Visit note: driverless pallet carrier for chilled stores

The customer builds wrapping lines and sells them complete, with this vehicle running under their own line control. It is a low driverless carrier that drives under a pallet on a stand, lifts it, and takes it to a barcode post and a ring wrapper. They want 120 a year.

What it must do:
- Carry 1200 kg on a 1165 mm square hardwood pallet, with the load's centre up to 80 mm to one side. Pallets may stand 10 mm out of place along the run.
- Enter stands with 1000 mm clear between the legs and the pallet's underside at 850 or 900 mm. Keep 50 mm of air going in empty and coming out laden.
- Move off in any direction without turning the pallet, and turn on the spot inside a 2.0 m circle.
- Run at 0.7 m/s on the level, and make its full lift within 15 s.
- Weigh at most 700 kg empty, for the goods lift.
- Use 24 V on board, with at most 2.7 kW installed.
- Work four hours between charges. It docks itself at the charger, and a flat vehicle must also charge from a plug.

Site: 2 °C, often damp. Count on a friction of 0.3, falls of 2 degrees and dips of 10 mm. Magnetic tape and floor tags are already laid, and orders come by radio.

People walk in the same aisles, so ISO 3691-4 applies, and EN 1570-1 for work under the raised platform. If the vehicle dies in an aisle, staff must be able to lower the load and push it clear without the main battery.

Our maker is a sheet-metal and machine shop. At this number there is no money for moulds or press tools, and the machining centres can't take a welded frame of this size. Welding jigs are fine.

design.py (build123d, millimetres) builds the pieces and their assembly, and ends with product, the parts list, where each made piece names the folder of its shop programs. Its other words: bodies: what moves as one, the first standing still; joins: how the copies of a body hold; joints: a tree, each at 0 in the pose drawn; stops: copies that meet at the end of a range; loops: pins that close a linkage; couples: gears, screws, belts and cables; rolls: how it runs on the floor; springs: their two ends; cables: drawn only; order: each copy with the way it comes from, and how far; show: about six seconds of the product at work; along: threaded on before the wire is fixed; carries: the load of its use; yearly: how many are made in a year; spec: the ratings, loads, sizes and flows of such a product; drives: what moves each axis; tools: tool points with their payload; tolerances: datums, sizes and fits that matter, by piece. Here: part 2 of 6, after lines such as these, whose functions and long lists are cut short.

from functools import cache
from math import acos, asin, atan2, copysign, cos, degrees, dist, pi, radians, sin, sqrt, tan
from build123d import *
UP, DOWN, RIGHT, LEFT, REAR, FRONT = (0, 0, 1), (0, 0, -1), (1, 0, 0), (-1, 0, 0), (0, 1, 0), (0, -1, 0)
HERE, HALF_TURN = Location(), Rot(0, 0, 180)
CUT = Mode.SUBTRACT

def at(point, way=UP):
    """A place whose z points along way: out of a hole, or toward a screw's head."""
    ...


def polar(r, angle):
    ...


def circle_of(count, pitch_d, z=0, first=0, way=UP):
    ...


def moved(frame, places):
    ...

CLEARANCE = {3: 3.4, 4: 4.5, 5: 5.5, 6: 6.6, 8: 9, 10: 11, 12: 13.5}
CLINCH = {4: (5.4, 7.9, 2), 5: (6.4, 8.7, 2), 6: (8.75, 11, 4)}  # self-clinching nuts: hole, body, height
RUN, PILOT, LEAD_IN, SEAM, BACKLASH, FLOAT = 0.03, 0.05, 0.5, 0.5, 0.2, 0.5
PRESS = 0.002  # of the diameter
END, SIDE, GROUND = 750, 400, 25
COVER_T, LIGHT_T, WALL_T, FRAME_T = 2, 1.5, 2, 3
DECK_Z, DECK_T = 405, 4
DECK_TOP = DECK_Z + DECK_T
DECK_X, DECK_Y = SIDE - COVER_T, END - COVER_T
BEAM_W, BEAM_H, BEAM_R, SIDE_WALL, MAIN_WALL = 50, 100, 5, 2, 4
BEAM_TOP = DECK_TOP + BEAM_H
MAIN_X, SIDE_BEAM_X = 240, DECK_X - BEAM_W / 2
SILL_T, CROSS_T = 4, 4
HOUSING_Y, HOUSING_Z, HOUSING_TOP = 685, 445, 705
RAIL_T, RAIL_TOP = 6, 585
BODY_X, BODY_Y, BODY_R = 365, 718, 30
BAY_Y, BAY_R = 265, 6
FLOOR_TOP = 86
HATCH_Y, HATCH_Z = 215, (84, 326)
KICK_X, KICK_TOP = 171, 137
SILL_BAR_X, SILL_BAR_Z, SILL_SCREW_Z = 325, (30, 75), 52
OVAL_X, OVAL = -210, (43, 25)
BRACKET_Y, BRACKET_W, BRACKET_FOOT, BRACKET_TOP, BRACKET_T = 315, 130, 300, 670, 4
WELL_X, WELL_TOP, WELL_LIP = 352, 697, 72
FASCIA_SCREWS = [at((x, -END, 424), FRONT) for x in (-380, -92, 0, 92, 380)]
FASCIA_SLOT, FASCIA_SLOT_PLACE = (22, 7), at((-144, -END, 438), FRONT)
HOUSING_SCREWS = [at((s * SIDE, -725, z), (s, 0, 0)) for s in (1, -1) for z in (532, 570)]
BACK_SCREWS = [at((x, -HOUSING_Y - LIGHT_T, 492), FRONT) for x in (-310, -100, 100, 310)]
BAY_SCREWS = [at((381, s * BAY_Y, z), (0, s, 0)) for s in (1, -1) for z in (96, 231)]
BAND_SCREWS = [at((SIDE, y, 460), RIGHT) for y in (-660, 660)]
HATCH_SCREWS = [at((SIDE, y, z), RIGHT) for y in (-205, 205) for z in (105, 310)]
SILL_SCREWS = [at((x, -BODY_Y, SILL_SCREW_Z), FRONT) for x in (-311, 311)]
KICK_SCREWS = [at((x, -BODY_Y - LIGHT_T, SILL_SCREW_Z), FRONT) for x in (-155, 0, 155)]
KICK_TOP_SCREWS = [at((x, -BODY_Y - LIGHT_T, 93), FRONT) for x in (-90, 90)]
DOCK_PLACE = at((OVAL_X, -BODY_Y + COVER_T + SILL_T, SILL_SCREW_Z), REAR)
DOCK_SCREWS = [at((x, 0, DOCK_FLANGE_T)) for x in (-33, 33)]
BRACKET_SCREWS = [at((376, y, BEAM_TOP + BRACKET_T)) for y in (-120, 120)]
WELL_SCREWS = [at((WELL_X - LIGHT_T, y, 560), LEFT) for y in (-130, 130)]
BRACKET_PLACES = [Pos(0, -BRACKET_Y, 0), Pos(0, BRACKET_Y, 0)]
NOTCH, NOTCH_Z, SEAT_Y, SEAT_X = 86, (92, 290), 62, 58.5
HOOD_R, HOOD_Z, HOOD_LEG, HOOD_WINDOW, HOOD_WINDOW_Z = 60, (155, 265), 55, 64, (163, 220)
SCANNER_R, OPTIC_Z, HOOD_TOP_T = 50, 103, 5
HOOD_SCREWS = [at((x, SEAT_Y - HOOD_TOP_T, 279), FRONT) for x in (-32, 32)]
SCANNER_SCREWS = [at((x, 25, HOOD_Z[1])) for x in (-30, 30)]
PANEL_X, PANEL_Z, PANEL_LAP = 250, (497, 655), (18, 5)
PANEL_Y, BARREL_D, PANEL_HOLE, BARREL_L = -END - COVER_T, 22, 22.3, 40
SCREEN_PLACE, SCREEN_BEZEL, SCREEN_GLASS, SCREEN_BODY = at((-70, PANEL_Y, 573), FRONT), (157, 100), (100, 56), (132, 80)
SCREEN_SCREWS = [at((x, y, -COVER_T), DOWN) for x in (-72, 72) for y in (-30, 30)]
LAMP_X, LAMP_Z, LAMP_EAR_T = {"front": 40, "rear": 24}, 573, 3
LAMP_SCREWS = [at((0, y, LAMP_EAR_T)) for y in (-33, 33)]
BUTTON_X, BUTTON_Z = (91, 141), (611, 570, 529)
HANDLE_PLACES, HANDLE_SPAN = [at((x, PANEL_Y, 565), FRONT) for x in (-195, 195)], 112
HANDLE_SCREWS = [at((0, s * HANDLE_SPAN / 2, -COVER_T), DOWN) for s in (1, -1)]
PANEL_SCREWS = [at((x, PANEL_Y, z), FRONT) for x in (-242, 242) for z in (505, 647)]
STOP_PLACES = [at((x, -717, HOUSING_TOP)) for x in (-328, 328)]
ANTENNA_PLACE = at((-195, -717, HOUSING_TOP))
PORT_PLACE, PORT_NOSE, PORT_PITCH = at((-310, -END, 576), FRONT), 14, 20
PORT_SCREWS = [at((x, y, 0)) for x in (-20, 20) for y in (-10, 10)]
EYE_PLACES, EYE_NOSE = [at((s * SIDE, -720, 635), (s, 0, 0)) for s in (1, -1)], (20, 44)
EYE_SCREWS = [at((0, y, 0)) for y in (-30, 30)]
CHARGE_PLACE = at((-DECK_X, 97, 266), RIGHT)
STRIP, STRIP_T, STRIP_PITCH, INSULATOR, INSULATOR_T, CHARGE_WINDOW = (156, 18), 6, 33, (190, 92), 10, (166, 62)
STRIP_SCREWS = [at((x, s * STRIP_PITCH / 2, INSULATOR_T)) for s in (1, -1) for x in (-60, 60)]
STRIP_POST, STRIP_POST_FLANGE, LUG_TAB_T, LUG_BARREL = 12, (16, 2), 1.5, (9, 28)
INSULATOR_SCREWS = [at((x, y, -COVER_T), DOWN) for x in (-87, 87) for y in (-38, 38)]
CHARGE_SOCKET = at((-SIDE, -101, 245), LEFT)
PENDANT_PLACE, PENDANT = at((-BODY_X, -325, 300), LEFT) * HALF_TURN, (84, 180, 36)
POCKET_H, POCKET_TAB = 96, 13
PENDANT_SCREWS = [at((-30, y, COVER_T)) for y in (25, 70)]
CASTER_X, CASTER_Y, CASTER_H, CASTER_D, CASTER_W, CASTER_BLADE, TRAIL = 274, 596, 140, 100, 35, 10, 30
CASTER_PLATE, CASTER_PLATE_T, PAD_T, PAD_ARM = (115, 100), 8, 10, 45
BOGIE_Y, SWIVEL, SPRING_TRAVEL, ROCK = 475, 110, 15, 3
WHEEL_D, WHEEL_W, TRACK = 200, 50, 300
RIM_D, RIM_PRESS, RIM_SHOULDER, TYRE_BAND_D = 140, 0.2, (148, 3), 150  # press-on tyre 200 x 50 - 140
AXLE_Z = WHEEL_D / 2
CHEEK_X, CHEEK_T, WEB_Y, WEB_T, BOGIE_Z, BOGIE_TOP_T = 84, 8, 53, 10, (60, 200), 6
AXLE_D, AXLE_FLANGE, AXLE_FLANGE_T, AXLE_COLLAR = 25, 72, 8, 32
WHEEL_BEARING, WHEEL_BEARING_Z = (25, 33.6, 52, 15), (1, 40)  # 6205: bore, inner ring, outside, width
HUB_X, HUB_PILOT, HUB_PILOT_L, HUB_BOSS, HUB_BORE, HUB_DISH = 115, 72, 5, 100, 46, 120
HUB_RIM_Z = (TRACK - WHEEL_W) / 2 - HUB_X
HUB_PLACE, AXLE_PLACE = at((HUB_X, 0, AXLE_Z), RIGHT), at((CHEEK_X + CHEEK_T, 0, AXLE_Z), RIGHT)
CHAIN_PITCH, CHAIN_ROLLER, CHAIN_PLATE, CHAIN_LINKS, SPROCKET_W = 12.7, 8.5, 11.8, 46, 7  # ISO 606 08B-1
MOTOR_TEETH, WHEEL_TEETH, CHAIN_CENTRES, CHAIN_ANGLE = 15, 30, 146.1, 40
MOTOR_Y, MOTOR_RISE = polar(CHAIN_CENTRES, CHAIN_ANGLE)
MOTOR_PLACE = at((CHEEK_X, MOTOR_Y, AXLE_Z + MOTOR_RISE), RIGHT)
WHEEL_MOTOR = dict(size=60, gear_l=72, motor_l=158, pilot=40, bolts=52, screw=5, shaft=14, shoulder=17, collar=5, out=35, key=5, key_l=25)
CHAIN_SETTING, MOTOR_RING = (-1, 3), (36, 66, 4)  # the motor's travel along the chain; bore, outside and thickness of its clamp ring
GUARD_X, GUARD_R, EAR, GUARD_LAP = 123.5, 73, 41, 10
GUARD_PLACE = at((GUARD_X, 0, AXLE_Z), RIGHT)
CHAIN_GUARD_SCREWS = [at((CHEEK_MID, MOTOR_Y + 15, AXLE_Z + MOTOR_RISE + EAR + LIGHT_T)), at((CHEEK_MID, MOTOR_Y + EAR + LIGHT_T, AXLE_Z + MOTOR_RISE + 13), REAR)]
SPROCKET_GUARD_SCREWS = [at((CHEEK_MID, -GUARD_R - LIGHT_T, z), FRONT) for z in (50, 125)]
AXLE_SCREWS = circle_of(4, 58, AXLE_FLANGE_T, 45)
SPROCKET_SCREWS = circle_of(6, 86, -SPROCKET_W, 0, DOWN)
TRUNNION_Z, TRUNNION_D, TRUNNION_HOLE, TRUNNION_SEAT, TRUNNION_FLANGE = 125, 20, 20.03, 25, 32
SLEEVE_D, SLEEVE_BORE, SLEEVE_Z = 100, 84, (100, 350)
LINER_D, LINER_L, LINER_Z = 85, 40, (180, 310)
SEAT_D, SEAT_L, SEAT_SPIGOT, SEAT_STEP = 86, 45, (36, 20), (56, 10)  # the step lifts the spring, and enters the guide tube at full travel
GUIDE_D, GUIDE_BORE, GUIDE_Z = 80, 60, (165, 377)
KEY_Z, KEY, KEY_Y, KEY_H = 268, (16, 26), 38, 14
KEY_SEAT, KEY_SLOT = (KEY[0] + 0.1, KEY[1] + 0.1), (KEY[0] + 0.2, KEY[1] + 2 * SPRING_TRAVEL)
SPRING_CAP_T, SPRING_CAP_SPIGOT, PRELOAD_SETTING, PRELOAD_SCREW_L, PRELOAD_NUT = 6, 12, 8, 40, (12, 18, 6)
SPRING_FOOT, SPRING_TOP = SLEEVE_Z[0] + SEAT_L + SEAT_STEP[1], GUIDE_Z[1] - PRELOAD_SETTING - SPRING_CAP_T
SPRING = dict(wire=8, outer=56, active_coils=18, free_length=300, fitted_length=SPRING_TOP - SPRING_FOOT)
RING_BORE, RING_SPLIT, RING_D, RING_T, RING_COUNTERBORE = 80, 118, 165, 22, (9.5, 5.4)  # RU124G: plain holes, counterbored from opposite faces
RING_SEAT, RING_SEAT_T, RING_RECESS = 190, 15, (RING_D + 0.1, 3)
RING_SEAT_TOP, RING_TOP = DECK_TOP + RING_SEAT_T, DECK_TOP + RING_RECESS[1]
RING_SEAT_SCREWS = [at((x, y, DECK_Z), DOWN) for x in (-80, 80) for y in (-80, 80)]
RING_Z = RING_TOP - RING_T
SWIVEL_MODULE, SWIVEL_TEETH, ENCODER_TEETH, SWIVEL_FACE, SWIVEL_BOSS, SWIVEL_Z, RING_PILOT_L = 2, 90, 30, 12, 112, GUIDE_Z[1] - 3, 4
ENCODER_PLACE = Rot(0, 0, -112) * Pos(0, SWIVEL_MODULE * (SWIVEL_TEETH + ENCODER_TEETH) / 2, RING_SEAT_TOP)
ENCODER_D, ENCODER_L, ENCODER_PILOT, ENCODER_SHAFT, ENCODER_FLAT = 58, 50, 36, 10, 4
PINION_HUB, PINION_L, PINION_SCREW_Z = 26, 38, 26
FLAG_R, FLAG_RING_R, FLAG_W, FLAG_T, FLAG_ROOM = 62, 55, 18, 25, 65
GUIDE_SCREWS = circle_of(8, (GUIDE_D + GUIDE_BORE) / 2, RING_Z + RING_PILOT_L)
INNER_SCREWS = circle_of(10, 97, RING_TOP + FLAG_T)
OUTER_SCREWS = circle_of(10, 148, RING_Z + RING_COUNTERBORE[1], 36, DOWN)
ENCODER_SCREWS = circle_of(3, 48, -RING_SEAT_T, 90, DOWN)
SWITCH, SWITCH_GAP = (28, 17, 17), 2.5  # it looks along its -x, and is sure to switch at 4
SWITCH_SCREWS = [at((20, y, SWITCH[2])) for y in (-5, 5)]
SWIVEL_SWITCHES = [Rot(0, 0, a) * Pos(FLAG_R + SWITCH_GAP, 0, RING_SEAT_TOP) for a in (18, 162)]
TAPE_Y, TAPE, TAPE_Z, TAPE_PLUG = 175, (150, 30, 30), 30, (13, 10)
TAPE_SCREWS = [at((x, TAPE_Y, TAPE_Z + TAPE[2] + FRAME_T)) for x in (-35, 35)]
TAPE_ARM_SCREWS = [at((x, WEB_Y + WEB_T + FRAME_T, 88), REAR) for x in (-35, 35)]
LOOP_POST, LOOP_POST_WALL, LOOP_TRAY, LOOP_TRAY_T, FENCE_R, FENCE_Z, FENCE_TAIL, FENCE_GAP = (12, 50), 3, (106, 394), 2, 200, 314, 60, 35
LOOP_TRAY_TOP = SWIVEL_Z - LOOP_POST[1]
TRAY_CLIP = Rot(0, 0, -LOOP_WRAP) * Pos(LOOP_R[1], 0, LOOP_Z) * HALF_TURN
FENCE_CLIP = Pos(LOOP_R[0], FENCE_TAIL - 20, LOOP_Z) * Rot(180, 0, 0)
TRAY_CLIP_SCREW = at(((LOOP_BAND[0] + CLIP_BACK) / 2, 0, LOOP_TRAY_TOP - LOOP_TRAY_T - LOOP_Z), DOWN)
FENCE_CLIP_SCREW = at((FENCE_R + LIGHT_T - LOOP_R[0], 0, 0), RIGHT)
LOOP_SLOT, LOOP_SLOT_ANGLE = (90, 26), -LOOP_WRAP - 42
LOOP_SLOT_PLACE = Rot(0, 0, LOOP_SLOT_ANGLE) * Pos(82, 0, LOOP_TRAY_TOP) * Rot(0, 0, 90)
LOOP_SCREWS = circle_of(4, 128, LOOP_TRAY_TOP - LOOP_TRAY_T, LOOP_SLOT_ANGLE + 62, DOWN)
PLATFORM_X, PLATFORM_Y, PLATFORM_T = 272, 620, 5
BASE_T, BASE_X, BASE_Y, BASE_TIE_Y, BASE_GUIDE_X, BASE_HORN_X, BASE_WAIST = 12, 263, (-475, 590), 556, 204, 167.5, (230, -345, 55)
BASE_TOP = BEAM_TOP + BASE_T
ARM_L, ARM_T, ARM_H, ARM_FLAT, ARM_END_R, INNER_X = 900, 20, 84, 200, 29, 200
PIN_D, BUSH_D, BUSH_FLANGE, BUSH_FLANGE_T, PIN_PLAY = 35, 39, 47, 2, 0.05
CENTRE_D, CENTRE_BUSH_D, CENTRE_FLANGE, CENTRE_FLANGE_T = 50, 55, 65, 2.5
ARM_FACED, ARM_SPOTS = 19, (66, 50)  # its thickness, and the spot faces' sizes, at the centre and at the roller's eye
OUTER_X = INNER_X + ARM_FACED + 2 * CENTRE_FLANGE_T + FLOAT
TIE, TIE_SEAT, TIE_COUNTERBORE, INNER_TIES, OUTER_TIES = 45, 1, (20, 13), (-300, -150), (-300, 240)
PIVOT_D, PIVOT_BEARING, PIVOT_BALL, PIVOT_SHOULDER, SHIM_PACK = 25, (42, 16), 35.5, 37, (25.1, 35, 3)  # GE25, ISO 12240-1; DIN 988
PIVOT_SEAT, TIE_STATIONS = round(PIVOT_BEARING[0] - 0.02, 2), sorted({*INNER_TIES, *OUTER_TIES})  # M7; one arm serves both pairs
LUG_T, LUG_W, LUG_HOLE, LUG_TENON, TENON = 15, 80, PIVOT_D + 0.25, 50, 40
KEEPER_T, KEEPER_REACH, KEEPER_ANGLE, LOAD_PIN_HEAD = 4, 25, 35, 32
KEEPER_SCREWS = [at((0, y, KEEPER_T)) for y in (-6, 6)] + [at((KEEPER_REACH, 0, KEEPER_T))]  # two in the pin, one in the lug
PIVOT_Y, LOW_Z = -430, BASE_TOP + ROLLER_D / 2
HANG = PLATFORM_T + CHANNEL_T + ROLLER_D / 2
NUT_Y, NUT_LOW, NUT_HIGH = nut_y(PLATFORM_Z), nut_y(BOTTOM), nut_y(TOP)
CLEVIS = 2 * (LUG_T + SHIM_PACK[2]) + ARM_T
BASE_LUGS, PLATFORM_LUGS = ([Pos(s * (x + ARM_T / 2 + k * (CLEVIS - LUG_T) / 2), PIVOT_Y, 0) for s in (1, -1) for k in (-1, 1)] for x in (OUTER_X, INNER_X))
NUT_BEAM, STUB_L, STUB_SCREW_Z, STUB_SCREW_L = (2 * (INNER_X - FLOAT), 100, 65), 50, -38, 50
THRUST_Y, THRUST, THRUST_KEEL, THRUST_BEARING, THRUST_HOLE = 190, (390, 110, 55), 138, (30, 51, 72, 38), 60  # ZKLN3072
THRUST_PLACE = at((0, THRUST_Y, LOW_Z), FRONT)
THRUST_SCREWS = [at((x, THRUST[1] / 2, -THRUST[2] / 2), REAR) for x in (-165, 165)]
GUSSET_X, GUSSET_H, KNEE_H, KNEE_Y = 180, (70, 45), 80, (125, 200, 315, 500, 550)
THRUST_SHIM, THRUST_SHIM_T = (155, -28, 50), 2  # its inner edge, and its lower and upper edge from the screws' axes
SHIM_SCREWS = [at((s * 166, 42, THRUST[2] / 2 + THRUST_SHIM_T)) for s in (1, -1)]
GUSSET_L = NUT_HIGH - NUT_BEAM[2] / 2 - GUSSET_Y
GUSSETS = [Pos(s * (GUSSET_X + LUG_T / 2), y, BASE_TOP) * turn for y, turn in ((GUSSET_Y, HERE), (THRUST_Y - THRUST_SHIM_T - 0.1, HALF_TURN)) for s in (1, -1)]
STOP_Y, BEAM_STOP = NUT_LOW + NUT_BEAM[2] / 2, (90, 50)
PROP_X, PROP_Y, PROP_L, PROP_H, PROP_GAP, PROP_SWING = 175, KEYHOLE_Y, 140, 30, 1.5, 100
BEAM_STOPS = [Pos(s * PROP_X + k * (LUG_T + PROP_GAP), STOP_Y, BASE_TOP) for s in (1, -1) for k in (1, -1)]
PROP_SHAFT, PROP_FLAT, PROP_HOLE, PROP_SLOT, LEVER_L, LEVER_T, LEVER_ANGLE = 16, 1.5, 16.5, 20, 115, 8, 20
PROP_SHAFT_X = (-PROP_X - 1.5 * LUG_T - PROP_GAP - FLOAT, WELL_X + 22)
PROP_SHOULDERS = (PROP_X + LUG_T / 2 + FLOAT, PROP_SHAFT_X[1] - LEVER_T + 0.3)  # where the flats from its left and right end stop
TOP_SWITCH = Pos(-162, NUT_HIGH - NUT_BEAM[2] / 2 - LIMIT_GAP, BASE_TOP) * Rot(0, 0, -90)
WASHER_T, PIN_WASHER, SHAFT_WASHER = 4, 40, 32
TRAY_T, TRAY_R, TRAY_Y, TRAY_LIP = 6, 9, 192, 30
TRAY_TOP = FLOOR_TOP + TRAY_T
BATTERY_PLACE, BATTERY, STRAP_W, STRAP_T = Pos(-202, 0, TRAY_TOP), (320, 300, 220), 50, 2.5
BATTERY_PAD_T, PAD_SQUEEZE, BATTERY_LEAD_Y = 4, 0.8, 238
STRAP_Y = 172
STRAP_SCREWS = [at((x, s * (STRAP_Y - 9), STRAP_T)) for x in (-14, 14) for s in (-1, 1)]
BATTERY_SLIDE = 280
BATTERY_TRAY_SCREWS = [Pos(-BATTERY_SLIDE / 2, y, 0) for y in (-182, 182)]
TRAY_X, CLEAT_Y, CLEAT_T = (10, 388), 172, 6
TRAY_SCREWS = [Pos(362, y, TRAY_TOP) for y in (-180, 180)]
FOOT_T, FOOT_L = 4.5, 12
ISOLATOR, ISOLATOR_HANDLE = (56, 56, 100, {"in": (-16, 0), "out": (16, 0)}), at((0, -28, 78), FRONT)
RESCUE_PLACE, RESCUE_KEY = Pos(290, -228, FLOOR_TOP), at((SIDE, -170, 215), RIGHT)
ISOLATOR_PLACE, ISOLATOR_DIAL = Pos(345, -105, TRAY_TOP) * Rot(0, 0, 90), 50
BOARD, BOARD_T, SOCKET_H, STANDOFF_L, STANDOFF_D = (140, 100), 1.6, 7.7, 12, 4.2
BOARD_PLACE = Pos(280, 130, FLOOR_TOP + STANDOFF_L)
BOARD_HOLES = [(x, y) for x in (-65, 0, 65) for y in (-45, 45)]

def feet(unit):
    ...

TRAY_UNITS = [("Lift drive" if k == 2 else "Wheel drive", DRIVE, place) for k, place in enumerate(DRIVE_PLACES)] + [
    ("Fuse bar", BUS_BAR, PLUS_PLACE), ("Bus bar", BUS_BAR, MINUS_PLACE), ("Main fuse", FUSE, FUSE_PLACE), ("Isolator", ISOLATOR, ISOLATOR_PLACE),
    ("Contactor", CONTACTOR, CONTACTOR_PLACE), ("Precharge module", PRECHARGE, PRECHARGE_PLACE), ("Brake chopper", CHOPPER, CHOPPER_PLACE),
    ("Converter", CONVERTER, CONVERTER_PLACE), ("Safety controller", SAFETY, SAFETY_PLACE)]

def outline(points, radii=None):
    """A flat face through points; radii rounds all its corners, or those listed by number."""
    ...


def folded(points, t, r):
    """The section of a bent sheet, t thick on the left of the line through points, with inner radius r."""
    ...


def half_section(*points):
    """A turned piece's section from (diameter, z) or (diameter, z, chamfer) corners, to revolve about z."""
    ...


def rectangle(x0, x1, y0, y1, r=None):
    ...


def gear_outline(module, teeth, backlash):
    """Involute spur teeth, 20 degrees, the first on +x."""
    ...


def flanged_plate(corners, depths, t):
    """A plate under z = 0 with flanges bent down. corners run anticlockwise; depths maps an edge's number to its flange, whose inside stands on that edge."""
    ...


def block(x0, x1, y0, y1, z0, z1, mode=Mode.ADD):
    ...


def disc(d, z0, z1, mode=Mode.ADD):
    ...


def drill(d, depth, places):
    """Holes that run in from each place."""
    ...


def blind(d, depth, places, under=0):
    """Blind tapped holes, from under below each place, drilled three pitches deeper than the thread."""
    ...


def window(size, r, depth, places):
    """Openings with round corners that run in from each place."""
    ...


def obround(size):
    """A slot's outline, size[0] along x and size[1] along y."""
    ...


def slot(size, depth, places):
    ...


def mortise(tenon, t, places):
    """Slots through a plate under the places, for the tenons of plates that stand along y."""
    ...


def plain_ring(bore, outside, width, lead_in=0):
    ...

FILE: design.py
# ======== Covers

def make_side_panel():
    relief = DECK_Z - 2 * COVER_T
    with BuildPart() as panel:
        plan = folded([(BODY_X + 1, -BAY_Y), (SIDE, -BAY_Y), (SIDE, BAY_Y), (BODY_X + 1, BAY_Y)], COVER_T, BAY_R)
        extrude(Pos(0, 0, GROUND) * plan, relief - GROUND)
        neck = BAY_Y - BAY_R - COVER_T
        block(DECK_X, SIDE, -neck, neck, relief, DECK_Z)
        block(DECK_X, SIDE, SEAM - HOUSING_Y, HOUSING_Y - SEAM, DECK_Z, BEAM_TOP)
        window((2 * HATCH_Y, HATCH_Z[1] - HATCH_Z[0]), 5, COVER_T, [at((SIDE, 0, sum(HATCH_Z) / 2), RIGHT)])
        drill(CLEARANCE[4], COVER_T, BAY_SCREWS + BAND_SCREWS)
    return panel.part


def hatch_outline():
    return Plane.YZ.offset(DECK_X) * rectangle(1 - HATCH_Y, HATCH_Y - 1, HATCH_Z[0] + 1, HATCH_Z[1] - 1, 4)


def make_battery_hatch():
    with BuildPart() as hatch:
        extrude(HALF_TURN * hatch_outline(), COVER_T)
        drill(CLEARANCE[4], COVER_T, moved(HALF_TURN, HATCH_SCREWS) + moved(CHARGE_PLACE, INSULATOR_SCREWS))
        window(CHARGE_WINDOW, 3, COVER_T, [CHARGE_PLACE])
        drill(PANEL_HOLE, COVER_T, [CHARGE_SOCKET])
    return hatch.part


def make_service_hatch():
    with BuildPart() as hatch:
        extrude(hatch_outline(), COVER_T)
        drill(CLEARANCE[4], COVER_T, HATCH_SCREWS)
        slot((110, 5), COVER_T, [at((SIDE, y, z + 12 * k), RIGHT) for y in (-70, 70) for z in (102, 255) for k in range(3)])  # vents
        drill(ISOLATOR_DIAL + 2, SIDE, [ISOLATOR_PLACE * ISOLATOR_HANDLE * Pos(0, 0, 50)])
        drill(PANEL_HOLE, COVER_T, [RESCUE_KEY])
    return hatch.part


def make_insulator():
    with BuildPart() as plate:
        with BuildSketch():
            RectangleRounded(*INSULATOR, 4)
        extrude(amount=INSULATOR_T)
        drill(4, COVER_T + INSULATOR_T, INSULATOR_SCREWS)
        drill(STRIP_POST + 0.1, INSULATOR_T, STRIP_SCREWS)
    return plate.part


def make_charging_strip():
    with BuildPart() as strip:
        with BuildSketch():
            RectangleRounded(*STRIP, 2)
        extrude(amount=-STRIP_T)
        drill(6, INSULATOR_T + STRIP_T, moved(Pos(0, -STRIP_PITCH / 2, 0), STRIP_SCREWS[:2]))
    return strip.part


def make_strip_post():
    """It carries the current and the screw's pull from the lug to the strip, so that no plastic lies in the joint"""
    flange, t = STRIP_POST_FLANGE
    with BuildPart() as post:
        revolve(half_section((CLEARANCE[6], t), (flange, t), (flange, 0), (STRIP_POST, 0), (STRIP_POST, -INSULATOR_T, 0.3), (CLEARANCE[6], -INSULATOR_T)), Axis.Z)
    return post.part


def end_plan():
    return folded([(-SIDE, -HOUSING_Y), (-SIDE, -END), (SIDE, -END), (SIDE, -HOUSING_Y)], COVER_T, COVER_T)


def make_fascia():
    with BuildPart() as fascia:
        extrude(Pos(0, 0, DECK_Z) * end_plan(), HOUSING_Z - SEAM - DECK_Z)
        drill(CLEARANCE[4], COVER_T, FASCIA_SCREWS)
        slot(FASCIA_SLOT, COVER_T, [FASCIA_SLOT_PLACE])
    return fascia.part


def housing(front):
    bend, under = 2 * COVER_T, HOUSING_TOP - COVER_T
    with BuildPart() as box:
        extrude(Pos(0, 0, HOUSING_Z + SEAM) * end_plan(), HOUSING_TOP - bend - HOUSING_Z - SEAM)
        top = folded([(-HOUSING_Y, HOUSING_TOP), (-END, HOUSING_TOP), (-END, HOUSING_Z + SEAM)], COVER_T, COVER_T)
        extrude(Plane.YZ * top, SIDE - bend, both=True)
        block(-SIDE, SIDE, bend + 1 - END, -HOUSING_Y, under, HOUSING_TOP)  # the top laps the sides
        for s in (1, -1):
            block(s * DECK_X, s * SIDE, bend + 1 - END, -HOUSING_Y, HOUSING_TOP - bend, under - SEAM)
        opening = (2 * (PANEL_X - PANEL_LAP[0]), PANEL_Z[1] - PANEL_Z[0] - 2 * PANEL_LAP[1])
        window(opening, 5, COVER_T, [at((0, -END, sum(PANEL_Z) / 2), FRONT)])
        drill(CLINCH[4][0], 10, PANEL_SCREWS)
        drill(CLEARANCE[5], COVER_T, HOUSING_SCREWS)
        drill(PANEL_HOLE, COVER_T, STOP_PLACES + [ANTENNA_PLACE] * front)
        window((EYE_NOSE[0] + 0.6, EYE_NOSE[1] + 0.6), 3, COVER_T, EYE_PLACES)
        drill(CLEARANCE[3], COVER_T, [eye * screw for eye in EYE_PLACES for screw in EYE_SCREWS])
        if front:
            drill(PORT_NOSE + 0.6, COVER_T, [PORT_PLACE * Pos(0, s * PORT_PITCH / 2, 0) for s in (1, -1)])
            drill(CLEARANCE[3], COVER_T, moved(PORT_PLACE, PORT_SCREWS))
    return box.part


def make_front_housing():
    return housing(True)


def make_rear_housing():
    return housing(False)


def make_back_panel():
    half = [(DECK_X - BEAM_W - 2, BEAM_TOP - 30), (DECK_X - BEAM_W - 2, BEAM_TOP + 1), (DECK_X - RAIL_T - 1, BEAM_TOP + 1),
            (DECK_X - RAIL_T - 1, RAIL_TOP + 1), (DECK_X - SEAM, RAIL_TOP + 1), (DECK_X - SEAM, HOUSING_TOP - COVER_T - SEAM)]
    with BuildPart() as panel:
        extrude(Plane.XZ.offset(HOUSING_Y) * outline(half + [(-x, z) for x, z in half[::-1]], 1.5), LIGHT_T)
        drill(CLEARANCE[4], LIGHT_T, BACK_SCREWS)
    return panel.part


def make_panel_clip():
    """It hooks the back panel over the housing's top."""
    with BuildPart() as clip:
        y, top = LIGHT_T - HOUSING_Y, HOUSING_TOP + 2 * LIGHT_T
        extrude(Plane.YZ * folded([(y, top - 30), (y, top), (y - 16, top)], LIGHT_T, LIGHT_T), 10, both=True)
    return clip.part


def button_places():
    return [at((x, PANEL_Y, z), FRONT) for x in BUTTON_X for z in BUTTON_Z]


def lamp_place(end):
    return at((LAMP_X[end], PANEL_Y, LAMP_Z), FRONT)


def control_panel(end):
    with BuildPart() as panel:
        extrude(Plane.XZ.offset(END) * rectangle(-PANEL_X, PANEL_X, *PANEL_Z, 3), COVER_T)
        drill(PANEL_HOLE, COVER_T, button_places() + [lamp_place(end)])
        drill(CLEARANCE[4], COVER_T, PANEL_SCREWS + [handle * screw for handle in HANDLE_PLACES for screw in HANDLE_SCREWS])
        drill(3, LAMP_EAR_T + COVER_T, moved(lamp_place(end), LAMP_SCREWS))
        if end == "front":
            window((SCREEN_BODY[0] + 1, SCREEN_BODY[1] + 1), 2, COVER_T, [SCREEN_PLACE])
            drill(CLEARANCE[3], COVER_T, moved(SCREEN_PLACE, SCREEN_SCREWS))
    return panel.part


def make_front_panel():
    return control_panel("front")


def make_rear_panel():
    return control_panel("rear")


def make_kick_plate():
    with BuildPart() as plate:
        extrude(Plane.XZ.offset(BODY_Y) * rectangle(-KICK_X, KICK_X, GROUND, KICK_TOP, 2), LIGHT_T)
        drill(CLEARANCE[4], LIGHT_T, KICK_SCREWS + KICK_TOP_SCREWS)
    return plate.part


def make_sill_bar():
    """It ties the two caster pads, and takes the lower body's screws"""
    (low, high), post, top = SILL_BAR_Z, CASTER_X - CASTER_PLATE[0] / 2, CASTER_H + PAD_T
    half = [(SILL_BAR_X, low), (SILL_BAR_X, high), (post + PAD_ARM, high), (post + PAD_ARM, top), (post, top), (post, high)]
    with BuildPart() as bar:
        extrude(Plane.XZ.offset(BODY_Y - COVER_T) * outline(half + [(-x, z) for x, z in half[::-1]], 3), -SILL_T)
        slot(OVAL, SILL_T, [DOCK_PLACE])
        drill(4, 12, SILL_SCREWS + KICK_SCREWS)
        drill(3, 12, moved(DOCK_PLACE, DOCK_SCREWS))
    return bar.part


def make_scanner_hood():
    with BuildPart() as hood:
        with BuildSketch(Plane.XY.offset(HOOD_Z[0])):
            with Locations((0, HOOD_R)):
                SlotCenterToCenter(2 * HOOD_R, 2 * HOOD_R, rotation=90)
                SlotCenterToCenter(2 * HOOD_R, 2 * (HOOD_R - COVER_T), rotation=90, mode=CUT)
            add(rectangle(-HOOD_R, HOOD_R, HOOD_LEG, 4 * HOOD_R), mode=CUT)
        extrude(amount=HOOD_Z[1] - HOOD_Z[0])
        sector = outline([(0, 0), polar(2 * HOOD_R, -90 - HOOD_WINDOW / 2), polar(2 * HOOD_R, -90 + HOOD_WINDOW / 2)])
        extrude(Pos(0, 0, HOOD_WINDOW_Z[0]) * sector, HOOD_WINDOW_Z[1] - HOOD_WINDOW_Z[0], mode=CUT)
        fillet([edge for edge in hood.edges() if abs(edge.length - COVER_T) < 0.01 and edge.center().Y < 0], 8)
    return hood.part


def make_hood_top():
    r, under = HOOD_R - COVER_T, HOOD_Z[1] - HOOD_TOP_T
    with BuildPart() as top:
        with BuildSketch(Plane.XY.offset(under)):
            Circle(r)
            add(rectangle(-r, r, 0, HOOD_R), mode=CUT)
            add(rectangle(-r, r, 0, SCANNER_R))
        extrude(amount=HOOD_TOP_T)
        tab = folded([(SCANNER_R, under), (SEAT_Y, under), (SEAT_Y, NOTCH_Z[1] - 4)], HOOD_TOP_T, HOOD_TOP_T)
        extrude(Plane.YZ * tab, 45, both=True)
        drill(CLEARANCE[5], HOOD_TOP_T, HOOD_SCREWS + SCANNER_SCREWS)
    return top.part


def make_well_bracket():
    with BuildPart() as bracket:
        section = folded([(WELL_X, BRACKET_TOP), (WELL_X, BEAM_TOP), (DECK_X - RAIL_T - 3, BEAM_TOP)], BRACKET_T, BRACKET_T)
        extrude(Plane.XZ * section, BRACKET_FOOT / 2, both=True)
        for s in (1, -1):
            block(WELL_X, DECK_X, s * BRACKET_W / 2, s * BRACKET_FOOT / 2, RAIL_TOP - 5, BRACKET_TOP, CUT)
        drill(CLEARANCE[6], BRACKET_T, BRACKET_SCREWS)
        drill(4, 10, WELL_SCREWS)
    return bracket.part


def make_well_wall():
    """Its lip closes the well up to the side skirt. Its slot, behind the side rail, straddles the props' shaft on the right"""
    with BuildPart() as wall:
        section = folded([(WELL_X, BEAM_TOP + SEAM), (WELL_X, WELL_TOP), (WELL_X - WELL_LIP, WELL_TOP)], LIGHT_T, LIGHT_T)
        extrude(Plane.XZ * section, HOUSING_Y - 1, both=True)
        drill(CLEARANCE[4], LIGHT_T, [bracket * screw for bracket in BRACKET_PLACES for screw in WELL_SCREWS])
        slot((PROP_SLOT, 2 * (LOW_Z - BEAM_TOP) + PROP_SLOT), LIGHT_T, [at((WELL_X, PROP_Y, BEAM_TOP), RIGHT)])
    return wall.part


def make_pendant_holder():
    """A pocket that is open toward the front end, with a lip on its floor."""
    x, low, out = PENDANT[0] / 2 + COVER_T + 1, -PENDANT[1] / 2 - COVER_T, PENDANT[2] + 2 * COVER_T + 1
    flat, back = x - 2 * COVER_T - 1, -20
    with BuildPart() as holder:
        plan = folded([(flat, out), (-x, out), (-x, 0), (back, 0)], COVER_T, COVER_T)
        extrude(Plane.XZ.offset(-low - POCKET_H) * plan, POCKET_H - 2 * COVER_T - 1)
        block(-flat, back, low + POCKET_H, PENDANT[1] / 2 - 10, 0, COVER_T)
        extrude(Plane.YZ * folded([(low + 10, out), (low, out), (low, COVER_T + 1)], COVER_T, COVER_T), flat, both=True)
        extrude(Pos(0, 0, 6) * folded([(0, low), (x, low), (x, low + POCKET_TAB)], COVER_T, COVER_T), out - 14, dir=UP)
        drill(CLEARANCE[4], COVER_T, PENDANT_SCREWS)
    return holder.part


# ======== Battery and electrics

def make_battery_tray():
    """With its two screws slackened it slides out along its slots, held down, until their ends stop it."""
    x = BATTERY[0] / 2 + TRAY_T + SEAM
    with BuildPart() as tray:
        extrude(Plane.XZ * folded([(-x, TRAY_LIP), (-x, -TRAY_T), (x, -TRAY_T), (x, TRAY_LIP)], TRAY_T, TRAY_R), TRAY_Y, both=True)
        drill(4, 10, STRAP_SCREWS)
        slot((BATTERY_SLIDE + CLEARANCE[6], CLEARANCE[6]), TRAY_T, moved(Pos(BATTERY_SLIDE / 2, 0, 0), BATTERY_TRAY_SCREWS))
    return tray.part


def make_battery_strap():
    y, top = BATTERY[1] / 2 + SEAM, BATTERY[2] + BATTERY_PAD_T - PAD_SQUEEZE
    with BuildPart() as strap:
        hat = folded([(-STRAP_Y, 0), (-y, 0), (-y, top), (y, top), (y, 0), (STRAP_Y, 0)], STRAP_T, STRAP_T)
        extrude(Plane.YZ * hat, STRAP_W / 2, both=True)
        drill(CLEARANCE[4], STRAP_T, STRAP_SCREWS)
    return strap.part


def make_electrics_tray():
    with BuildPart() as tray:
        section = folded([(TRAY_X[0], FLOOR_TOP), (TRAY_X[1], FLOOR_TOP), (TRAY_X[1], TRAY_TOP + TRAY_LIP)], TRAY_T, TRAY_R)
        extrude(Plane.XZ * section, TRAY_Y, both=True)
        drill(CLEARANCE[6], TRAY_T, TRAY_SCREWS)
        drill(4, FOOT_T + TRAY_T, [place * foot for _, unit, place in TRAY_UNITS for foot in feet(unit)])
        drill(STANDOFF_D, STANDOFF_L, [BOARD_PLACE * Pos(x, y, 0) for x, y in BOARD_HOLES])
    return tray.part


def make_control_board():
    with BuildPart() as board:
        with BuildSketch():
            Rectangle(*BOARD)
            with Locations(*BOARD_HOLES):
                Circle(1.6, mode=CUT)
        extrude(amount=BOARD_T)
    return board.part


# ======== Bogies

def motor_screws(motor, plate_t):
    return circle_of(4, motor["bolts"], plate_t, 45)


def guard_corners():
    """Round chain and sprockets, anticlockwise about the axle, from the lower corner behind it."""
    taper = degrees(asin((GUARD_R - EAR) / CHAIN_CENTRES))
    sides = [(180, GUARD_R), (270, GUARD_R), (CHAIN_ANGLE + 270 + taper, GUARD_R), (0, MOTOR_Y + EAR), (90, MOTOR_RISE + EAR), (CHAIN_ANGLE + 90 - taper, GUARD_R)]
    corners = []
    for (a, p), (b, q) in zip(sides, sides[1:] + sides[:1]):
        (ax, ay), (bx, by) = polar(1, a), polar(1, b)
        corners.append(((p * by - q * ay) / (ax * by - ay * bx), (q * ax - p * bx) / (ax * by - ay * bx)))
    return corners

def make_bogie_cheek():
    """The gearmotor slides in its opening to set the chain."""
    top, travel = BOGIE_Z[1] + BOGIE_TOP_T - AXLE_Z, CHAIN_SETTING[1] - CHAIN_SETTING[0]
    corners = guard_corners()[:4] + [(MOTOR_Y - EAR, MOTOR_RISE + EAR), (WEB_Y, top), (-GUARD_R, top)]
    pilot, notch = WHEEL_MOTOR["pilot"] + 0.4, CLEARANCE[5] + travel
    middle = MOTOR_PLACE * Pos(*polar(sum(CHAIN_SETTING) / 2, CHAIN_ANGLE), CHEEK_T)
    with BuildPart() as cheek:
        extrude(Plane.YZ.offset(CHEEK_X) * Pos(0, AXLE_Z, 0) * outline(corners, 8), CHEEK_T)
        drill(AXLE_D, CHEEK_T, [AXLE_PLACE])
        drill(6, AXLE_FLANGE_T + CHEEK_T, moved(AXLE_PLACE, AXLE_SCREWS))
        slot((pilot + travel, pilot), CHEEK_T, [middle * Rot(0, 0, CHAIN_ANGLE)])
        slot((WHEEL_MOTOR["bolts"] + notch, notch), CHEEK_T, [middle * Rot(0, 0, a) for a in (45, 135)])
        blind(4, 8, CHAIN_GUARD_SCREWS + SPROCKET_GUARD_SCREWS, LIGHT_T)
    return cheek.part


def make_motor_ring():
    with BuildPart() as ring:
        add(plain_ring(*MOTOR_RING))
        drill(CLEARANCE[5], MOTOR_RING[2], motor_screws(WHEEL_MOTOR, MOTOR_RING[2]))
    return ring.part


def guard(corners, lapped, free, way_off, screws):
    """Its lapped flanges are screwed to the cheek's edge. It comes off toward way_off, past the wheel's boss."""
    depth, boss = GUARD_X - CHEEK_X - CHEEK_T, HUB_BOSS + 6
    with BuildPart() as cover:
        add(flanged_plate(corners, {**{k: depth + GUARD_LAP for k in lapped}, **{k: depth - 1 for k in free}}, LIGHT_T))
        slot((2 * boss, boss), LIGHT_T, [Rot(0, 0, way_off) * Pos(-boss / 2, 0, 0)])
        drill(CLEARANCE[4], LIGHT_T, moved(GUARD_PLACE.inverse(), screws))
    return cover.part


def make_chain_guard():
    return guard(guard_corners()[1:], (1, 2), (0, 3), CHAIN_ANGLE, CHAIN_GUARD_SCREWS)


def make_sprocket_guard():
    corners = guard_corners()
    return guard([corners[5], *corners[:2]], (0,), (1,), 180, SPROCKET_GUARD_SCREWS)


def make_bogie_web():
    with BuildPart() as web:
        block(-CHEEK_X, CHEEK_X, WEB_Y, WEB_Y + WEB_T, *BOGIE_Z)
        drill(TRUNNION_SEAT, WEB_T, [at((0, WEB_Y, TRUNNION_Z), FRONT)])
        drill(5, FRAME_T + WEB_T, TAPE_ARM_SCREWS)
    return web.part


def make_bogie_top():
    """The ends of its slot stop the rocking."""
    reach = (BOGIE_Z[1] + BOGIE_TOP_T - TRUNNION_Z) * tan(radians(ROCK)) + SLEEVE_D / 2 / cos(radians(ROCK))
    with BuildPart() as top:
        with BuildSketch(Plane.XY.offset(BOGIE_Z[1])):
            Rectangle(2 * CHEEK_X, 2 * (WEB_Y + WEB_T))
            SlotOverall(2 * reach, SLEEVE_D + 2, mode=CUT)
        extrude(amount=BOGIE_TOP_T)
    return top.part


def axle_profile():
    seat = HUB_X - CHEEK_X - CHEEK_T + WHEEL_BEARING_Z[0]
    tip = seat + WHEEL_BEARING_Z[1] - WHEEL_BEARING_Z[0] + WHEEL_BEARING[3] - 0.3
    return [(AXLE_D - PILOT, 1 - CHEEK_T, LEAD_IN), (AXLE_D - PILOT, 0), (AXLE_FLANGE, 0, LEAD_IN), (AXLE_FLANGE, AXLE_FLANGE_T, LEAD_IN),
            (AXLE_COLLAR, AXLE_FLANGE_T), (AXLE_COLLAR, seat), (AXLE_D, seat), (AXLE_D, tip, 1)]


def make_stub_axle():
    profile = axle_profile()
    with BuildPart() as axle:
        revolve(half_section((0, profile[0][1]), *profile, (0, profile[-1][1])), Axis.Z)
        drill(CLEARANCE[6], AXLE_FLANGE_T, AXLE_SCREWS)
        blind(8, 20, [Pos(0, 0, profile[-1][1])])
    return axle.part


def make_wheel_hub():
    seat, width = WHEEL_BEARING[2] - 0.02, WHEEL_BEARING[3]  # N7
    inner, outer, shoulder = WHEEL_BEARING_Z[0] + width, WHEEL_BEARING_Z[1], HUB_RIM_Z + WHEEL_W
    rim, face = RIM_D + RIM_PRESS, shoulder + RIM_SHOULDER[1]
    with BuildPart() as hub:
        revolve(half_section(
            (seat, -HUB_PILOT_L, 1), (HUB_PILOT - PILOT, -HUB_PILOT_L, LEAD_IN), (HUB_PILOT - PILOT, 0), (HUB_BOSS, 0, LEAD_IN), (HUB_BOSS, HUB_RIM_Z),
            (rim, HUB_RIM_Z, 1), (rim, shoulder), (RIM_SHOULDER[0], shoulder), (RIM_SHOULDER[0], face, 1), (HUB_DISH, face, 1), (HUB_DISH, outer + width), (seat, outer + width, 1),
            (seat, outer), (HUB_BORE, outer), (HUB_BORE, inner), (seat, inner)), Axis.Z)
        blind(6, 16, SPROCKET_SCREWS, SPROCKET_W)
    return hub.part


def make_bearing_spacer():
    return plain_ring(AXLE_D + 0.2, AXLE_COLLAR, WHEEL_BEARING_Z[1] - WHEEL_BEARING_Z[0] - WHEEL_BEARING[3], 0.3)


def make_shaft_washer():
    return plain_ring(CLEARANCE[8], SHAFT_WASHER, WASHER_T)


def flanged_bush(bore, outside, length, flange, flange_t):
    """The flange lies above z = 0."""
    with BuildPart() as bush:
        revolve(half_section((bore, flange_t, LEAD_IN), (flange, flange_t), (flange, 0), (outside, 0), (outside, -length, LEAD_IN), (bore, -length, LEAD_IN)), Axis.Z)
    return bush.part


def make_trunnion_bush():
    """The bore closes by the interference when the bush is pressed in. It bears 5 MPa, on a film of moly paste."""
    tight = PRESS * TRUNNION_SEAT
    return flanged_bush(TRUNNION_D + 2 * RUN + tight, TRUNNION_SEAT + tight, WEB_T, TRUNNION_FLANGE, WEB_Y - SLEEVE_D / 2 - FLOAT)


def make_trunnion_pin():
    d, end = TRUNNION_D, WEB_Y + WEB_T
    with BuildPart() as pin:
        revolve(half_section((0, -end), (d, -end, 1), (d, end, 1), (0, end)), Axis.Z)
    return pin.part


def key_places(y):
    return [at((0, s * y, KEY_Z), (0, s, 0)) for s in (1, -1)]


def make_slide_sleeve():
    """Its two liners stand 130 apart, so that the slide's drag is a third of the wheels' pull."""
    (low, top), (lower, upper) = SLEEVE_Z, LINER_Z
    with BuildPart() as sleeve:
        revolve(half_section((SEAT_D, low, LEAD_IN), (SLEEVE_D, low, 1), (SLEEVE_D, top, 1), (LINER_D, top, 1), (LINER_D, upper), (SLEEVE_BORE, upper),
                             (SLEEVE_BORE, lower + LINER_L), (LINER_D, lower + LINER_L), (LINER_D, lower), (SEAT_D, lower - 2)), Axis.Z)
        slot(KEY_SLOT, 15, key_places(SLEEVE_D / 2))
        drill(TRUNNION_HOLE, SLEEVE_D, [at((0, SLEEVE_D / 2, TRUNNION_Z), REAR)])
    return sleeve.part


def make_sleeve_liner():
    return plain_ring(GUIDE_D + 0.15, LINER_D + 0.08, LINER_L, LEAD_IN)


def seat_section():
    low, top, d = SLEEVE_Z[0], SLEEVE_Z[0] + SEAT_L, SEAT_D - PILOT
    step, (spigot, length) = SEAT_STEP[0], SEAT_SPIGOT
    return half_section((0, low), (d, low, LEAD_IN), (d, top, 0.3), (step, top), (step, SPRING_FOOT, LEAD_IN), (spigot, SPRING_FOOT),
                        (spigot, SPRING_FOOT + length, 3), (0, SPRING_FOOT + length))


def make_spring_seat():
    low = SLEEVE_Z[0]
    with BuildPart() as seat:
        revolve(seat_section(), Axis.Z)
        drill(TRUNNION_HOLE, SLEEVE_D, [at((0, SLEEVE_D / 2, TRUNNION_Z), REAR)])
        drill(8, TRUNNION_Z - low, [at((0, 0, low), DOWN)])
    return seat.part


def make_guide_tube():
    low, top = GUIDE_Z
    with BuildPart() as guide:
        revolve(half_section((GUIDE_BORE, low, 1), (GUIDE_D, low, 1), (GUIDE_D, top, LEAD_IN), (GUIDE_BORE, top, LEAD_IN)), Axis.Z)
        slot(KEY_SEAT, GUIDE_D / 2 - KEY_Y, key_places(GUIDE_D / 2))
        drill(6, 12, key_places(GUIDE_D / 2))
        blind(5, 15, GUIDE_SCREWS, RING_Z + RING_PILOT_L - top)
    return guide.part


def make_spring_cap():
    """The screw above it sets the wheels' load by 170 N each way."""
    d, spigot = GUIDE_BORE - 2 * FLOAT, SEAT_SPIGOT[0]
    with BuildPart() as cap:
        revolve(half_section((0, -SPRING_CAP_SPIGOT), (spigot, -SPRING_CAP_SPIGOT, 3), (spigot, 0), (d, 0, LEAD_IN), (d, SPRING_CAP_T, LEAD_IN), (0, SPRING_CAP_T)), Axis.Z)
    return cap.part


def make_guide_key():
    with BuildPart() as key:
        extrude(obround(KEY), KEY_H)
        drill(CLEARANCE[6], KEY_H, [Pos(0, 0, KEY_H)])
    return key.part


def make_bogie_spring():
    return plain_ring(SPRING["outer"] - 2 * SPRING["wire"], SPRING["outer"], SPRING["fitted_length"])


def make_swivel_gear():
    face, pilot_top = SWIVEL_Z + SWIVEL_FACE, RING_Z + RING_PILOT_L
    with BuildPart() as gear:
        extrude(Pos(0, 0, SWIVEL_Z) * gear_outline(SWIVEL_MODULE, SWIVEL_TEETH, BACKLASH), SWIVEL_FACE, dir=UP)
        revolve(half_section((0, face), (SWIVEL_BOSS, face), (SWIVEL_BOSS, RING_Z), (RING_BORE - PILOT, RING_Z), (RING_BORE - PILOT, pilot_top, LEAD_IN), (0, pilot_top)), Axis.Z)
        disc(GUIDE_D + PILOT, SWIVEL_Z, GUIDE_Z[1], CUT)
        disc(PRELOAD_NUT[0], SWIVEL_Z, pilot_top, CUT)
        drill(CLEARANCE[5], pilot_top - SWIVEL_Z, GUIDE_SCREWS)
        drill(5, face - LOOP_TRAY_TOP + LOOP_TRAY_T, LOOP_SCREWS)
        drill(5, RING_TOP + FLAG_T - SWIVEL_Z, INNER_SCREWS)
    return gear.part


def make_encoder_pinion():
    with BuildPart() as pinion:
        extrude(gear_outline(SWIVEL_MODULE, ENCODER_TEETH, BACKLASH), SWIVEL_FACE, dir=UP)
        disc(PINION_HUB, SWIVEL_FACE, PINION_L)
        disc(ENCODER_SHAFT, 0, PINION_L, CUT)
        drill(4, PINION_HUB / 2, [at((PINION_HUB / 2, 0, PINION_SCREW_Z), RIGHT)])
    return pinion.part


def make_swivel_flag():
    """A clamp ring whose lug passes the switches and then meets the stop."""
    with BuildPart() as flag:
        with BuildSketch(Plane.XY.offset(RING_TOP)):
            Circle(FLAG_R)
            add(rectangle(-FLAG_W / 2, FLAG_W / 2, -2 * FLAG_R, 0), mode=Mode.INTERSECT)
            Circle(FLAG_RING_R)
            Circle(RING_BORE / 2 - 2, mode=CUT)
        extrude(amount=FLAG_T)
        drill(CLEARANCE[5], FLAG_T, INNER_SCREWS)
    return flag.part


def make_ring_seat():
    """The seats of slewing ring and encoder are cut in one set-up. The flag runs in the wide part of the opening and meets the narrow part."""
    hit = Rot(0, 0, SWIVEL) * Pos(FLAG_W / 2, 0, 0)
    near, far = ((hit * Pos(0, -y, 0)).position for y in (40, 80))
    with BuildSketch() as opening:
        Circle(FLAG_ROOM)
        add(outline([(far.X, far.Y), (near.X, near.Y), (-near.X, near.Y), (-far.X, far.Y), (-far.X, 90), (far.X, 90)]), mode=CUT)
        Circle(FLAG_RING_R + 2)
    with BuildPart() as seat:
        with BuildSketch(Plane.XY.offset(DECK_TOP)):
            RectangleRounded(RING_SEAT, RING_SEAT, 15)
            with Locations(tuple(ENCODER_PLACE.position)[:2]):
                Circle(ENCODER_D / 2 + 4)
            add(opening.sketch, mode=CUT)
        extrude(amount=RING_SEAT_T)
        disc(RING_RECESS[0], DECK_TOP, RING_TOP, CUT)
        disc(2 * FLAG_ROOM + 2, DECK_TOP, RING_TOP + 1, CUT)  # clears the inner ring
        drill(ENCODER_PILOT + PILOT, RING_SEAT_T, [ENCODER_PLACE])
        drill(CLEARANCE[4], RING_SEAT_T, moved(ENCODER_PLACE, ENCODER_SCREWS))
        drill(5, RING_SEAT_TOP - RING_Z, OUTER_SCREWS)
        drill(8, DECK_T + RING_SEAT_T, RING_SEAT_SCREWS)
        blind(3, 6, [switch * screw for switch in SWIVEL_SWITCHES for screw in SWITCH_SCREWS], SWITCH[2])
    return seat.part


def make_loop_post():
    return plain_ring(LOOP_POST[0] - 2 * LOOP_POST_WALL, *LOOP_POST)


def make_loop_tray():
    """It hangs from the swivel gear, so that spring and rock don't move it in its fence."""
    with BuildPart() as tray:
        with Locations((0, 0, LOOP_TRAY_TOP - LOOP_TRAY_T)):
            add(plain_ring(*LOOP_TRAY, LOOP_TRAY_T))
        slot(LOOP_SLOT, LOOP_TRAY_T, [LOOP_SLOT_PLACE])
        drill(CLEARANCE[5], LOOP_TRAY_T, LOOP_SCREWS + [TRAY_CLIP * TRAY_CLIP_SCREW])
    return tray.part


def make_loop_fence():
    """It hangs from the deck, and keeps the unwound band on the tray. The band enters along its straight tail."""
    with BuildPart() as fence:
        with BuildSketch(Plane.XY.offset(FENCE_Z)):
            Circle(FENCE_R + LIGHT_T)
            Circle(FENCE_R, mode=CUT)
            add(outline([(0, 0), (2 * FENCE_R, 0), polar(2 * FENCE_R, FENCE_GAP)]), mode=CUT)
            add(rectangle(FENCE_R, FENCE_R + LIGHT_T, 0, FENCE_TAIL))
        extrude(amount=DECK_Z - FENCE_Z)
        drill(CLEARANCE[5], LIGHT_T, [FENCE_CLIP * FENCE_CLIP_SCREW])
    return fence.part


def make_tape_arm():
    under, root = TAPE_Z + TAPE[2], WEB_Y + WEB_T
    with BuildPart() as arm:
        extrude(Plane.YZ * folded([(root, 102), (root, under), (TAPE_Y + TAPE[1] / 2, under)], FRAME_T, FRAME_T), 50, both=True)
        drill(CLEARANCE[5], FRAME_T, TAPE_ARM_SCREWS)
        drill(CLEARANCE[4], FRAME_T, TAPE_SCREWS)
        drill(TAPE_PLUG[0] + 1, FRAME_T, [Pos(0, TAPE_Y, under + FRAME_T)])
    return arm.part



def make_lift_base():
    """Welded along both main beams, which take the scissor's 65 kN between lugs and gussets. Its slots place the lugs, gussets and stops."""
    beam, keel, inside, horn = NUT_BEAM[2] / 2 + 3, THRUST_KEEL + 3, OUTER_X - SHIM_PACK[2] - LUG_T - BASE_T - 1, THRUST_Y - GUSSET_L - 10
    stop, (waist, front, rear) = PROP_X - 1.5 * LUG_T - PROP_GAP - BASE_T - 1, BASE_WAIST
    half = [(BASE_X, BASE_Y[1]), (BASE_X, BASE_Y[0]), (inside, BASE_Y[0]), (inside, PIVOT_Y + LUG_W / 2 + 5), (waist, front), (waist, rear), (inside, horn), (BASE_HORN_X, horn),
            (BASE_HORN_X, THRUST_Y + 1), (keel, THRUST_Y + 1), (keel, NUT_HIGH - beam), (BASE_GUIDE_X, NUT_HIGH - beam), (BASE_GUIDE_X, NUT_LOW + beam), (stop, NUT_LOW + beam), (stop, BASE_TIE_Y)]
    with BuildPart() as base:
        extrude(Pos(0, 0, BEAM_TOP) * outline(half + [(-x, y) for x, y in half[::-1]], 3), BASE_T)
        mortise(LUG_TENON, BASE_T, moved(Pos(0, 0, BASE_TOP), BASE_LUGS))
        mortise(TENON, BASE_T, [place * Pos(0, GUSSET_L / 2, 0) for place in GUSSETS] + [place * Pos(0, BEAM_STOP[0] / 2, 0) for place in BEAM_STOPS])
        drill(12, THRUST[1], moved(THRUST_PLACE, THRUST_SCREWS))
        drill(3, SWITCH[2] + BASE_T, moved(TOP_SWITCH, SWITCH_SCREWS))
    return base.part


def make_base_knee():
    """It props the base under a gusset or a stop."""
    wall = MAIN_X - BEAM_W / 2
    with BuildPart() as knee:
        corners = [(GUSSET_X, BEAM_TOP), (GUSSET_X, BEAM_TOP - 10), (wall - 5, BEAM_TOP - KNEE_H), (wall, BEAM_TOP - KNEE_H), (wall, BEAM_TOP)]
        extrude(Plane.XZ * outline(corners), LUG_T / 2, both=True)
    return knee.part


def lug(reach, tenon):
    """The pivot is at the origin, the welded foot at y = -reach. A mandrel through a fork's two eyes keeps them in line while they are welded."""
    with BuildPart() as eye:
        with BuildSketch():
            Circle(ARM_END_R)
            add(outline([(-LUG_W / 2, -reach), (LUG_W / 2, -reach), polar(ARM_END_R, 15), polar(ARM_END_R, 165)]))
            add(rectangle(-LUG_TENON / 2, LUG_TENON / 2, -reach - tenon, -reach))
            Circle(LUG_HOLE / 2, mode=CUT)
        extrude(amount=LUG_T / 2, both=True)
        drill(5, LUG_T, [Pos(*polar(KEEPER_REACH, -KEEPER_ANGLE), LUG_T / 2)])
    return eye.part


def make_base_lug():
    return lug(LOW_Z - BASE_TOP, BASE_T - 1)


def make_platform_lug():
    return lug(HANG - PLATFORM_T, PLATFORM_T)


def make_gusset():
    """A pair on each side holds the thrust block both ways; the rear one's low end stops the nut beam at the top of the stroke.
    The tall end is milled, and clamped to a setting bar while the four are welded."""
    with BuildPart() as gusset:
        with BuildSketch(Plane.YZ):
            add(outline([(0, 0), (GUSSET_L, 0), (GUSSET_L, GUSSET_H[1]), (20, GUSSET_H[0]), (0, GUSSET_H[0])], {2: 4, 3: 10}))
            add(rectangle((GUSSET_L - TENON) / 2, (GUSSET_L + TENON) / 2, 1 - BASE_T, 0))
        extrude(amount=LUG_T / 2, both=True)
    return gusset.part


def make_thrust_shim():
    """Each is ground to the gap that is measured at its gusset, so that the block bears on both sides and stands square."""
    x, low, high = THRUST_SHIM
    with BuildPart() as shim:
        extrude(rectangle(x, THRUST[0] / 2, low, high, 3), THRUST_SHIM_T / 2, both=True)
        drill(CLEARANCE[5], THRUST[2], SHIM_SCREWS[:1])
    return shim.part


def make_beam_stop():
    """A pair on each side stops the nut beam at the bottom of the stroke, and is the fork of a prop."""
    length, height = BEAM_STOP
    with BuildPart() as stop:
        with BuildSketch(Plane.YZ):
            add(rectangle(0, length, 0, height, {2: 15, 3: 4}))
            add(rectangle((length - TENON) / 2, (length + TENON) / 2, 1 - BASE_T, 0))
        extrude(amount=LUG_T / 2, both=True)
        drill(PROP_HOLE, LUG_T, [at((LUG_T / 2, PROP_Y - STOP_Y, LOW_Z - BASE_TOP), RIGHT)])
    return stop.part


def prop_shaft_hole():
    """The shaft's section with its flat toward +y, and the play of a cut hole."""
    r = PROP_SHAFT / 2 + 0.1
    with BuildSketch() as hole:
        Circle(r)
        add(rectangle(-r, r, r - PROP_FLAT, r), mode=CUT)
    return hole.sketch


def make_service_prop():
    """Swung down behind the nut beam it holds the loaded platform 1000 high (EN 1570-1). x points at the beam; the toe rests on the base then, and the heel when it is stowed past upright."""
    foot, half = BASE_TOP - LOW_Z, PROP_H / 2
    heel = [tuple((Rot(0, 0, -PROP_SWING) * Pos(x, foot, 0)).position)[:2] for x in (-28, -12)]
    with BuildPart() as prop:
        with BuildSketch():
            add(outline([(PROP_L, -half), (PROP_L, half), (-10, half), *heel, (-22, 0), (-12, -20), (10, foot), (28, foot), (45, -half)], {0: 4, 1: 4, 2: 10, 5: 15, 6: 15, 9: 10}))
            add(prop_shaft_hole(), mode=CUT)
        extrude(amount=LUG_T / 2, both=True)
        drill(5, half, [at((0, half, 0), REAR)])
    return prop.part


def make_prop_shaft():
    """It turns both props from outside the well, and goes in through the right side rail's keyhole. z runs to the left."""
    (left, right), r = PROP_SHAFT_X, PROP_SHAFT / 2
    with BuildPart() as shaft:
        revolve(half_section((0, -right), (PROP_SHAFT, -right, LEAD_IN), (PROP_SHAFT, -left, LEAD_IN), (0, -left)), Axis.Z)
        for end, shoulder in zip(PROP_SHAFT_X, PROP_SHOULDERS):
            block(-r, r, r - PROP_FLAT, r, -end, -shoulder, CUT)
        blind(8, 20, [at((0, 0, -right), DOWN)])
    return shaft.part


def make_prop_lever():
    """It stands between the well wall and the side rail; its weight keeps the props stowed, and set."""
    with BuildPart() as lever:
        with BuildSketch():
            with Locations(Rot(0, 0, 180 - PROP_SWING - LEVER_ANGLE) * Pos(LEVER_L / 2, 0, 0)):
                Rectangle(LEVER_L, PROP_SLOT)
                with GridLocations(LEVER_L, 0, 2, 1):
                    Circle(SHAFT_WASHER / 2 + 1)
            add(prop_shaft_hole(), mode=CUT)
        extrude(amount=LEVER_T)
    return lever.part


def tie_screws(stations):
    return [Pos(x, 0, ARM_T / 2 - TIE_COUNTERBORE[1]) for x in stations]


def make_scissor_arm():
    """+z is its outer face and -x its fixed pivot. Every face that sets the scissor's width is milled."""
    end, flat, face = ARM_L / 2, ARM_FLAT / 2, ARM_T / 2
    with BuildPart() as arm:
        with BuildSketch():
            with BuildLine():
                for s in (1, -1):
                    ThreePointArc((s * end, ARM_END_R), (s * (end + ARM_END_R), 0), (s * end, -ARM_END_R))
                    Polyline((-end, s * ARM_END_R), (-flat, s * ARM_H / 2), (flat, s * ARM_H / 2), (end, s * ARM_END_R))
            make_face()
        extrude(amount=face, both=True)
        for x, bore, spot in zip((0, end), (CENTRE_BUSH_D, BUSH_D), ARM_SPOTS):
            drill(bore, ARM_T, [Pos(x, 0, face)])
            drill(spot, ARM_T - ARM_FACED, [Pos(x, 0, face)])
        drill(PIVOT_SHOULDER, ARM_T, [Pos(-end, 0, face)])
        drill(PIVOT_SEAT, (ARM_T + PIVOT_BEARING[1]) / 2, [Pos(-end, 0, face)])
        for x in TIE_STATIONS:
            drill(CLEARANCE[12], ARM_T, [Pos(x, 0, face)])
            drill(*TIE_COUNTERBORE, [Pos(x, 0, face)])
            drill(TIE + 0.1, TIE_SEAT, [at((x, 0, -face), DOWN)])
    return arm.part


def tie(x):
    """It is screwed into seats in two arms, whose inner faces it holds at x."""
    end = x + TIE_SEAT
    with BuildPart() as bar:
        revolve(half_section((0, -end), (TIE, -end, 0.3), (TIE, end, 0.3), (0, end)), Axis.Z)
        blind(12, 28, [Pos(0, 0, end), at((0, 0, -end), DOWN)])
    return bar.part


def make_inner_tie():
    return tie(INNER_X)


def make_outer_tie():
    return tie(OUTER_X)


def make_pivot_bush():
    """It bears 52 MPa of the 140 that its lining allows, and needs no grease."""
    return flanged_bush(PIN_D + PIN_PLAY, BUSH_D + 0.05, ARM_T - BUSH_FLANGE_T, BUSH_FLANGE, BUSH_FLANGE_T)


def make_centre_bush():
    return flanged_bush(CENTRE_D + 1.5 * PIN_PLAY, CENTRE_BUSH_D + 0.06, ARM_T - CENTRE_FLANGE_T, CENTRE_FLANGE, CENTRE_FLANGE_T)


def pivot_pin_section():
    return half_section((0, -CLEVIS), (PIVOT_D, -CLEVIS, 1), (PIVOT_D, 0, 1), (0, 0))


def make_pivot_pin():
    with BuildPart() as pin:
        revolve(pivot_pin_section(), Axis.Z)
        blind(5, 10, KEEPER_SCREWS[:2], KEEPER_T)
    return pin.part
